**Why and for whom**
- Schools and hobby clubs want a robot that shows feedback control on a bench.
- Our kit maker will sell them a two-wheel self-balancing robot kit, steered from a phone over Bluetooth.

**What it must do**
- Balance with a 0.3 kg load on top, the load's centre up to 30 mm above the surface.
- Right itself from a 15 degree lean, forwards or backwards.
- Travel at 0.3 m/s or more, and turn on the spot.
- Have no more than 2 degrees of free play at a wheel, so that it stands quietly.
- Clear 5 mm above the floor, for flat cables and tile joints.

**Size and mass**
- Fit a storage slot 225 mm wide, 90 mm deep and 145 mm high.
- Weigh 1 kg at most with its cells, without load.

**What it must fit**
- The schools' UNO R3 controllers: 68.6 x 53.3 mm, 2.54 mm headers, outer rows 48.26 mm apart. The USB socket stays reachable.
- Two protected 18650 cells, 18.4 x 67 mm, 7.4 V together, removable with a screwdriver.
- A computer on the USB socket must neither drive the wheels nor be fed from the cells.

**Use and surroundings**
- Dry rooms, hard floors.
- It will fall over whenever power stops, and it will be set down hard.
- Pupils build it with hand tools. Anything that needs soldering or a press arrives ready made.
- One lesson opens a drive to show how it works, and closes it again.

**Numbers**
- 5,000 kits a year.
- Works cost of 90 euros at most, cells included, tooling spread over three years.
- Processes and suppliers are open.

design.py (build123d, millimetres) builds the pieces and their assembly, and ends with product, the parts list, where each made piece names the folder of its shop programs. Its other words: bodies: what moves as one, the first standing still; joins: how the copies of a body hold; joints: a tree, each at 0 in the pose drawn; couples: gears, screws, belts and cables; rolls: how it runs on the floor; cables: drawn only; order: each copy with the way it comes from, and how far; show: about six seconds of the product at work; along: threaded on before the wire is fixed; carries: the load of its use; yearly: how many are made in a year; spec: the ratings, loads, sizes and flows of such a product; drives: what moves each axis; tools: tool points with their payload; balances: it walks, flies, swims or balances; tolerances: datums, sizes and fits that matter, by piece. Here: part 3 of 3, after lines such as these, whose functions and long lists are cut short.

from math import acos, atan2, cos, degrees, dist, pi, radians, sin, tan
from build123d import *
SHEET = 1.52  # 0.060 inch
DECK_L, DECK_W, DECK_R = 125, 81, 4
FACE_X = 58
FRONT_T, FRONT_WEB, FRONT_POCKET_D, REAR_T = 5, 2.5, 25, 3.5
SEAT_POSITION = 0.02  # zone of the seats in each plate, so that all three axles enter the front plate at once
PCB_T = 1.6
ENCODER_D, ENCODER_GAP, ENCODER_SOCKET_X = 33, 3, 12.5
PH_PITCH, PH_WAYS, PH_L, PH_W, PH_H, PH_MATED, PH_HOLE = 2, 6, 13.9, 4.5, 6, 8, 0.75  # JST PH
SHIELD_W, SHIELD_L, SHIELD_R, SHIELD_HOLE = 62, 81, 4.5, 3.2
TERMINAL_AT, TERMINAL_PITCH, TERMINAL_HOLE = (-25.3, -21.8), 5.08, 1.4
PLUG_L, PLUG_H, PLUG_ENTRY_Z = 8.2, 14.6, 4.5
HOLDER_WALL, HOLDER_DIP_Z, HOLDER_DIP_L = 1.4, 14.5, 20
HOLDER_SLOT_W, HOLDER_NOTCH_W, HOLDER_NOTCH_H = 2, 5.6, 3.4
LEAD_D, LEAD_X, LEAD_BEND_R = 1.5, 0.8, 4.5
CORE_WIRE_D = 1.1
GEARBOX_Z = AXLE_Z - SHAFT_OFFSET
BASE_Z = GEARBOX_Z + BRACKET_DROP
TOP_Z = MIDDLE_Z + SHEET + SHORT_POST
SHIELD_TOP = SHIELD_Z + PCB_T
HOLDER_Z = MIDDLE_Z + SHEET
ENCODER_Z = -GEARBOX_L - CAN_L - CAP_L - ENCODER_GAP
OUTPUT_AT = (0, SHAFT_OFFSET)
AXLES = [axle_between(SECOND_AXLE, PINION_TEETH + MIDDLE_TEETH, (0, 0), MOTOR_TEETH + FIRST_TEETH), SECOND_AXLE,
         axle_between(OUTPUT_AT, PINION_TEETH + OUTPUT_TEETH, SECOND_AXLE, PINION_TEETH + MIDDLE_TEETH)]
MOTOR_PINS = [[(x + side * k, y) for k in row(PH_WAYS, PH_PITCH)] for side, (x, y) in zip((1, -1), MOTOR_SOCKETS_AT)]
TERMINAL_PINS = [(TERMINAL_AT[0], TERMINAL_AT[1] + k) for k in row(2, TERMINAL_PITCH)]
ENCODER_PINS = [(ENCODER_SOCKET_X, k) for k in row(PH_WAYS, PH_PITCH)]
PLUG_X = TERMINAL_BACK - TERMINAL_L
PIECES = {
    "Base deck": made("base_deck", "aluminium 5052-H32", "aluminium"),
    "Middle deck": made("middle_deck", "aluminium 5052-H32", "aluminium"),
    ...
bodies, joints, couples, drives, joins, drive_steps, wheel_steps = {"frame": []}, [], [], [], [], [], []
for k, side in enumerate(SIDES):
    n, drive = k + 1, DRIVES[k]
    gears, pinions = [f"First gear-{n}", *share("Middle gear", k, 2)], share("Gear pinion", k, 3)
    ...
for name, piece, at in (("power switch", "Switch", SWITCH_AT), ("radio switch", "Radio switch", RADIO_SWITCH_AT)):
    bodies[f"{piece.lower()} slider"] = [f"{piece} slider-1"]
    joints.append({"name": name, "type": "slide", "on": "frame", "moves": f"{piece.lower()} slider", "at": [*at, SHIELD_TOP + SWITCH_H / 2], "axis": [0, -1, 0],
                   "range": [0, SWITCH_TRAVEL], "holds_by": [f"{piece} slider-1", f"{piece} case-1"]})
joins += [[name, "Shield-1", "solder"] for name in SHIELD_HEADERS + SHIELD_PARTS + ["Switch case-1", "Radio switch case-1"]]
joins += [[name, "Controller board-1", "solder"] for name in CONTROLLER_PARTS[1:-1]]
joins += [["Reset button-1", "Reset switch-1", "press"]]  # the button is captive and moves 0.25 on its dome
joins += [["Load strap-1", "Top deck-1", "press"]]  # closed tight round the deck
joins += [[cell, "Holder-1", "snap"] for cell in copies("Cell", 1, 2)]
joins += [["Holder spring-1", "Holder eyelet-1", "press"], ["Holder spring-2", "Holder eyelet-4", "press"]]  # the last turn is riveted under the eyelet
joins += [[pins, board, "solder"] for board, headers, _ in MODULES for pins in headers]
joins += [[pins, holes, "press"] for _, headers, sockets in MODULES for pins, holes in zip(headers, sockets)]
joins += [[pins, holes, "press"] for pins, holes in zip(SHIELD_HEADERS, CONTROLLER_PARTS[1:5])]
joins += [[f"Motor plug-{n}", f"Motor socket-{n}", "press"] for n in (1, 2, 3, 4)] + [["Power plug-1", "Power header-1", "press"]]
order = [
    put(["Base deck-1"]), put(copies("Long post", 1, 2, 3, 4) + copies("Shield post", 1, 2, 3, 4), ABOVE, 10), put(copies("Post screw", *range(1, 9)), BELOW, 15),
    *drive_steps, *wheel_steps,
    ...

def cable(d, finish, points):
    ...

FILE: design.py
def motor_core(k, core):
    """One of a motor's six cores: out of the encoder plug, up through the base, back under the controller, where the slack lies, and up through the shield's notch."""
    side, z = (1, -1)[k], GEARBOX_Z - ENCODER_PINS[core][1]
    x, y = MOTOR_PINS[k][core]
    plug_x, fan, band = PH_MATED - 1 - (FACE_X + ENCODER_Z - PCB_T), 5.5 + 1.4 * core, 1.4 * core
    round_motor = [((plug_x, -ENCODER_SOCKET_X, z), (1, 0, 0)), ((5, -17, z + 1), (0.3, -0.9, 0.3)), ((fan + 1, -21, z + 6.5), (0.15, 0, 1)),
                   ((band + 4, -15.5, GEARBOX_Z + 19), (-0.2, 0.6, 0.75))]
    round_motor = [((side * px, side * py, pz), (side * dx, side * dy, dz)) for (px, py, pz), (dx, dy, dz) in round_motor]
    through_base = [[((band + 1, -7.5, BASE_Z + SHEET / 2), (-0.1, 0.6, 0.8)), ((0.7 * band - 5, 0.7 * band + 0.5, BASE_Z + 7), (-0.7, 0.7, -0.1)),
                     ((band - 17.5, 17, BASE_Z + 3.5), (0, 1, 0))],
                    [((-band + 1, 8, BASE_Z), (0.35, -0.1, 1)), ((-band + 7, 14, BASE_Z + 5.5), (0.55, 0.85, 0))]][k]
    rear, top = SHIELD_L / 2 - 1.5, SHIELD_TOP + PH_MATED
    to_shield = [((x, y, BASE_Z + 8), (0, 1, 0)), ((x, rear, BASE_Z + 16), (0, 0, 1)), ((x, rear, top), (0, 0, 1)),
                 ((x, (y + rear) / 2, top + (rear - y) / 2), (0, -1, 0)), ((x, y, top), (0, 0, -1)), ((x, y, top - 1), (0, 0, -1))]
    return cable(CORE_WIRE_D, "black plastic", round_motor + through_base + to_shield)


def holder_exit(x, z):
    """A lead turns left as it passes the holder's notch, and stays behind the decks' edges, on which the robot lands in a fall."""
    return [((x, LEAD_Y + LEAD_BEND_R, HOLDER_Z + z), (0, -1, 0)), ((x - LEAD_BEND_R, LEAD_Y, HOLDER_Z + z), (-1, 0, 0))]


# Supply rails
#   7.4 V (8.4 full), 3 A: two protected 18650 cells -> red and black 22 AWG leads -> power plug -> 3 A resettable fuse with reverse diode -> transistor worked by the power switch
#       -> driver module, LM2596 and, through the 9 V step-up module and a Schottky diode, the controller's VIN. Switching off cuts both drives; USB then feeds the logic rail alone.
#   5 V logic, 0.1 A: the controller's own regulator, or USB -> controller, inertial module, radio. The controller parts itself from USB while VIN is over 6.6 V; the step-up module keeps it at 8.6 V.
#   5 V drives, 0.05 A: LM2596 on the shield -> both encoders, the driver's current reference, lamp. It isn't joined to the logic rail.
# Loads and inputs
#   Left and right motor, 1.4 A stalled (1.5 on full cells): one AT8236 bridge each on the driver module (4 A, 6 A peak), from D5, D6 (left) and D9, D10 (right).
#       Each bridge chops at 1.8 A, so a reversal at full speed stays within the 2 A plugs; cores 1 and 6 of that side's cable (26 AWG).
#   Left and right encoder: ground and 5 V by cores 2 and 5; pulses by cores 3 and 4 to D2, D4 (left) and D3, D7 (right).
#   Inertial module: I2C on A4, A5, interrupt on D8. Battery voltage: A0. There is no brake; the bridge shorts the motor.
#   Radio: D1, and D0 through a diode, so that USB uploads pass it; the radio switch shuts out a phone that is still sending.
ENTRY_X, ENTRY_Z, LEAD_Y = TERMINAL_AT[0] + PLUG_X - PLUG_L, SHIELD_TOP + PLUG_ENTRY_Z, LEAD_D / 2 + 0.2 - DECK_W / 2
cables = [
    cable(LEAD_D, "red plastic", holder_exit(LEAD_X, HOLDER_WALL + HOLDER_NOTCH_H - LEAD_D / 2 - 0.1) + [
        ((-14, LEAD_Y, HOLDER_Z + 7.7), (-1, 0, 0.2)), ((-19, LEAD_Y, HOLDER_Z + 8.3), (-1, 0, 0)), ((-25.5, -32, HOLDER_Z + 7.7), (-0.1, 1, -0.15)),
        ((-27, -20, HOLDER_Z + 6.3), (-0.2, 1, 0)), ((-34, -2, HOLDER_Z + 6), (-0.7, 0.7, -0.1)),
        ((-43.5, 1, HOLDER_Z - 0.7), (-0.75, -0.1, -0.65)), ((-55, -9, ENTRY_Z + 8), (-0.3, -0.8, -0.5)), ((-55, -19, ENTRY_Z + 1.5), (0.5, -0.8, -0.3)),
        ((ENTRY_X, TERMINAL_PINS[0][1], ENTRY_Z), (1, 0, 0)), ((ENTRY_X + 3.5, TERMINAL_PINS[0][1], ENTRY_Z), (1, 0, 0))]),
    cable(LEAD_D, "black plastic", holder_exit(-LEAD_X, HOLDER_WALL + LEAD_D / 2 + 0.1) + [
        ((-18.5, LEAD_Y, HOLDER_Z + 2.8), (-1, 0, 0.1)), ((-23.5, -34, HOLDER_Z + 4), (0, 1, 0.2)), ((-24, -14, HOLDER_Z + 8.5), (-0.15, 1, 0.1)),
        ((-33, 2, HOLDER_Z + 6), (-0.8, 0.5, -0.3)),
        ((-42.5, 3.5, HOLDER_Z - 0.7), (-0.8, 0, -0.6)), ((-60.5, -3, ENTRY_Z + 6), (-0.3, -0.7, -0.65)), ((-57, -15, ENTRY_Z - 2), (0.7, -0.7, -0.1)),
        ((ENTRY_X, TERMINAL_PINS[1][1], ENTRY_Z), (1, 0, 0.1)), ((ENTRY_X + 3.5, TERMINAL_PINS[1][1], ENTRY_Z), (1, 0, 0))]),
    *[motor_core(k, core) for k in (0, 1) for core in range(PH_WAYS)],
]


def placed_seats(places, z):
    return {"features": [{"at": [round(x, 3), round(y, 3), z], "size": "H7", "position": SEAT_POSITION} for x, y in places]}


# All seats of a plate are drilled and reamed in one set-up on the machining centre, and are placed from one another, not from the cast rim
tolerances = {"Front plate": placed_seats(AXLES, 1 - FRONT_T), "Rear plate": placed_seats([*AXLES, OUTPUT_AT], REAR_T - 1)}

product = {
    "name": "Two-wheel self-balancing robot kit",
    "yearly": 5000,
    "pieces": PIECES,
    "bodies": bodies,
    "joins": joins,
    "joints": joints,
    "couples": couples,
    "drives": drives,
    "balances": True,
    "rolls": {"along": [0, -1, 0], "wheels": [["left wheel", "Tyre-1"], ["right wheel", "Tyre-2"]]},
    "tools": [{"on": "Top deck-1", "at": [0, 0, TOP_Z + SHEET], "payload_kg": 0.3}],
    "carries": [{"on": ["Top deck-1"], "newtons": 3}],
    "tolerances": tolerances,
    "cables": cables,
    "order": order,
    "show": [{"move": {"roll": -12}, "seconds": 0.5}, {"move": {"roll": 230}, "seconds": 1.9}, {"move": {"roll": 215}, "seconds": 0.4}, {"move": {"roll": 225}, "seconds": 0.4},
             {"move": {"roll": -15}, "seconds": 1.9}, {"move": {"roll": 6}, "seconds": 0.5}, {"move": {"roll": 0}, "seconds": 0.4}],
    "spec": {"size": [200, 84, 131], "grams": 830, "volts": 7.4},  # the mass is an estimate
}
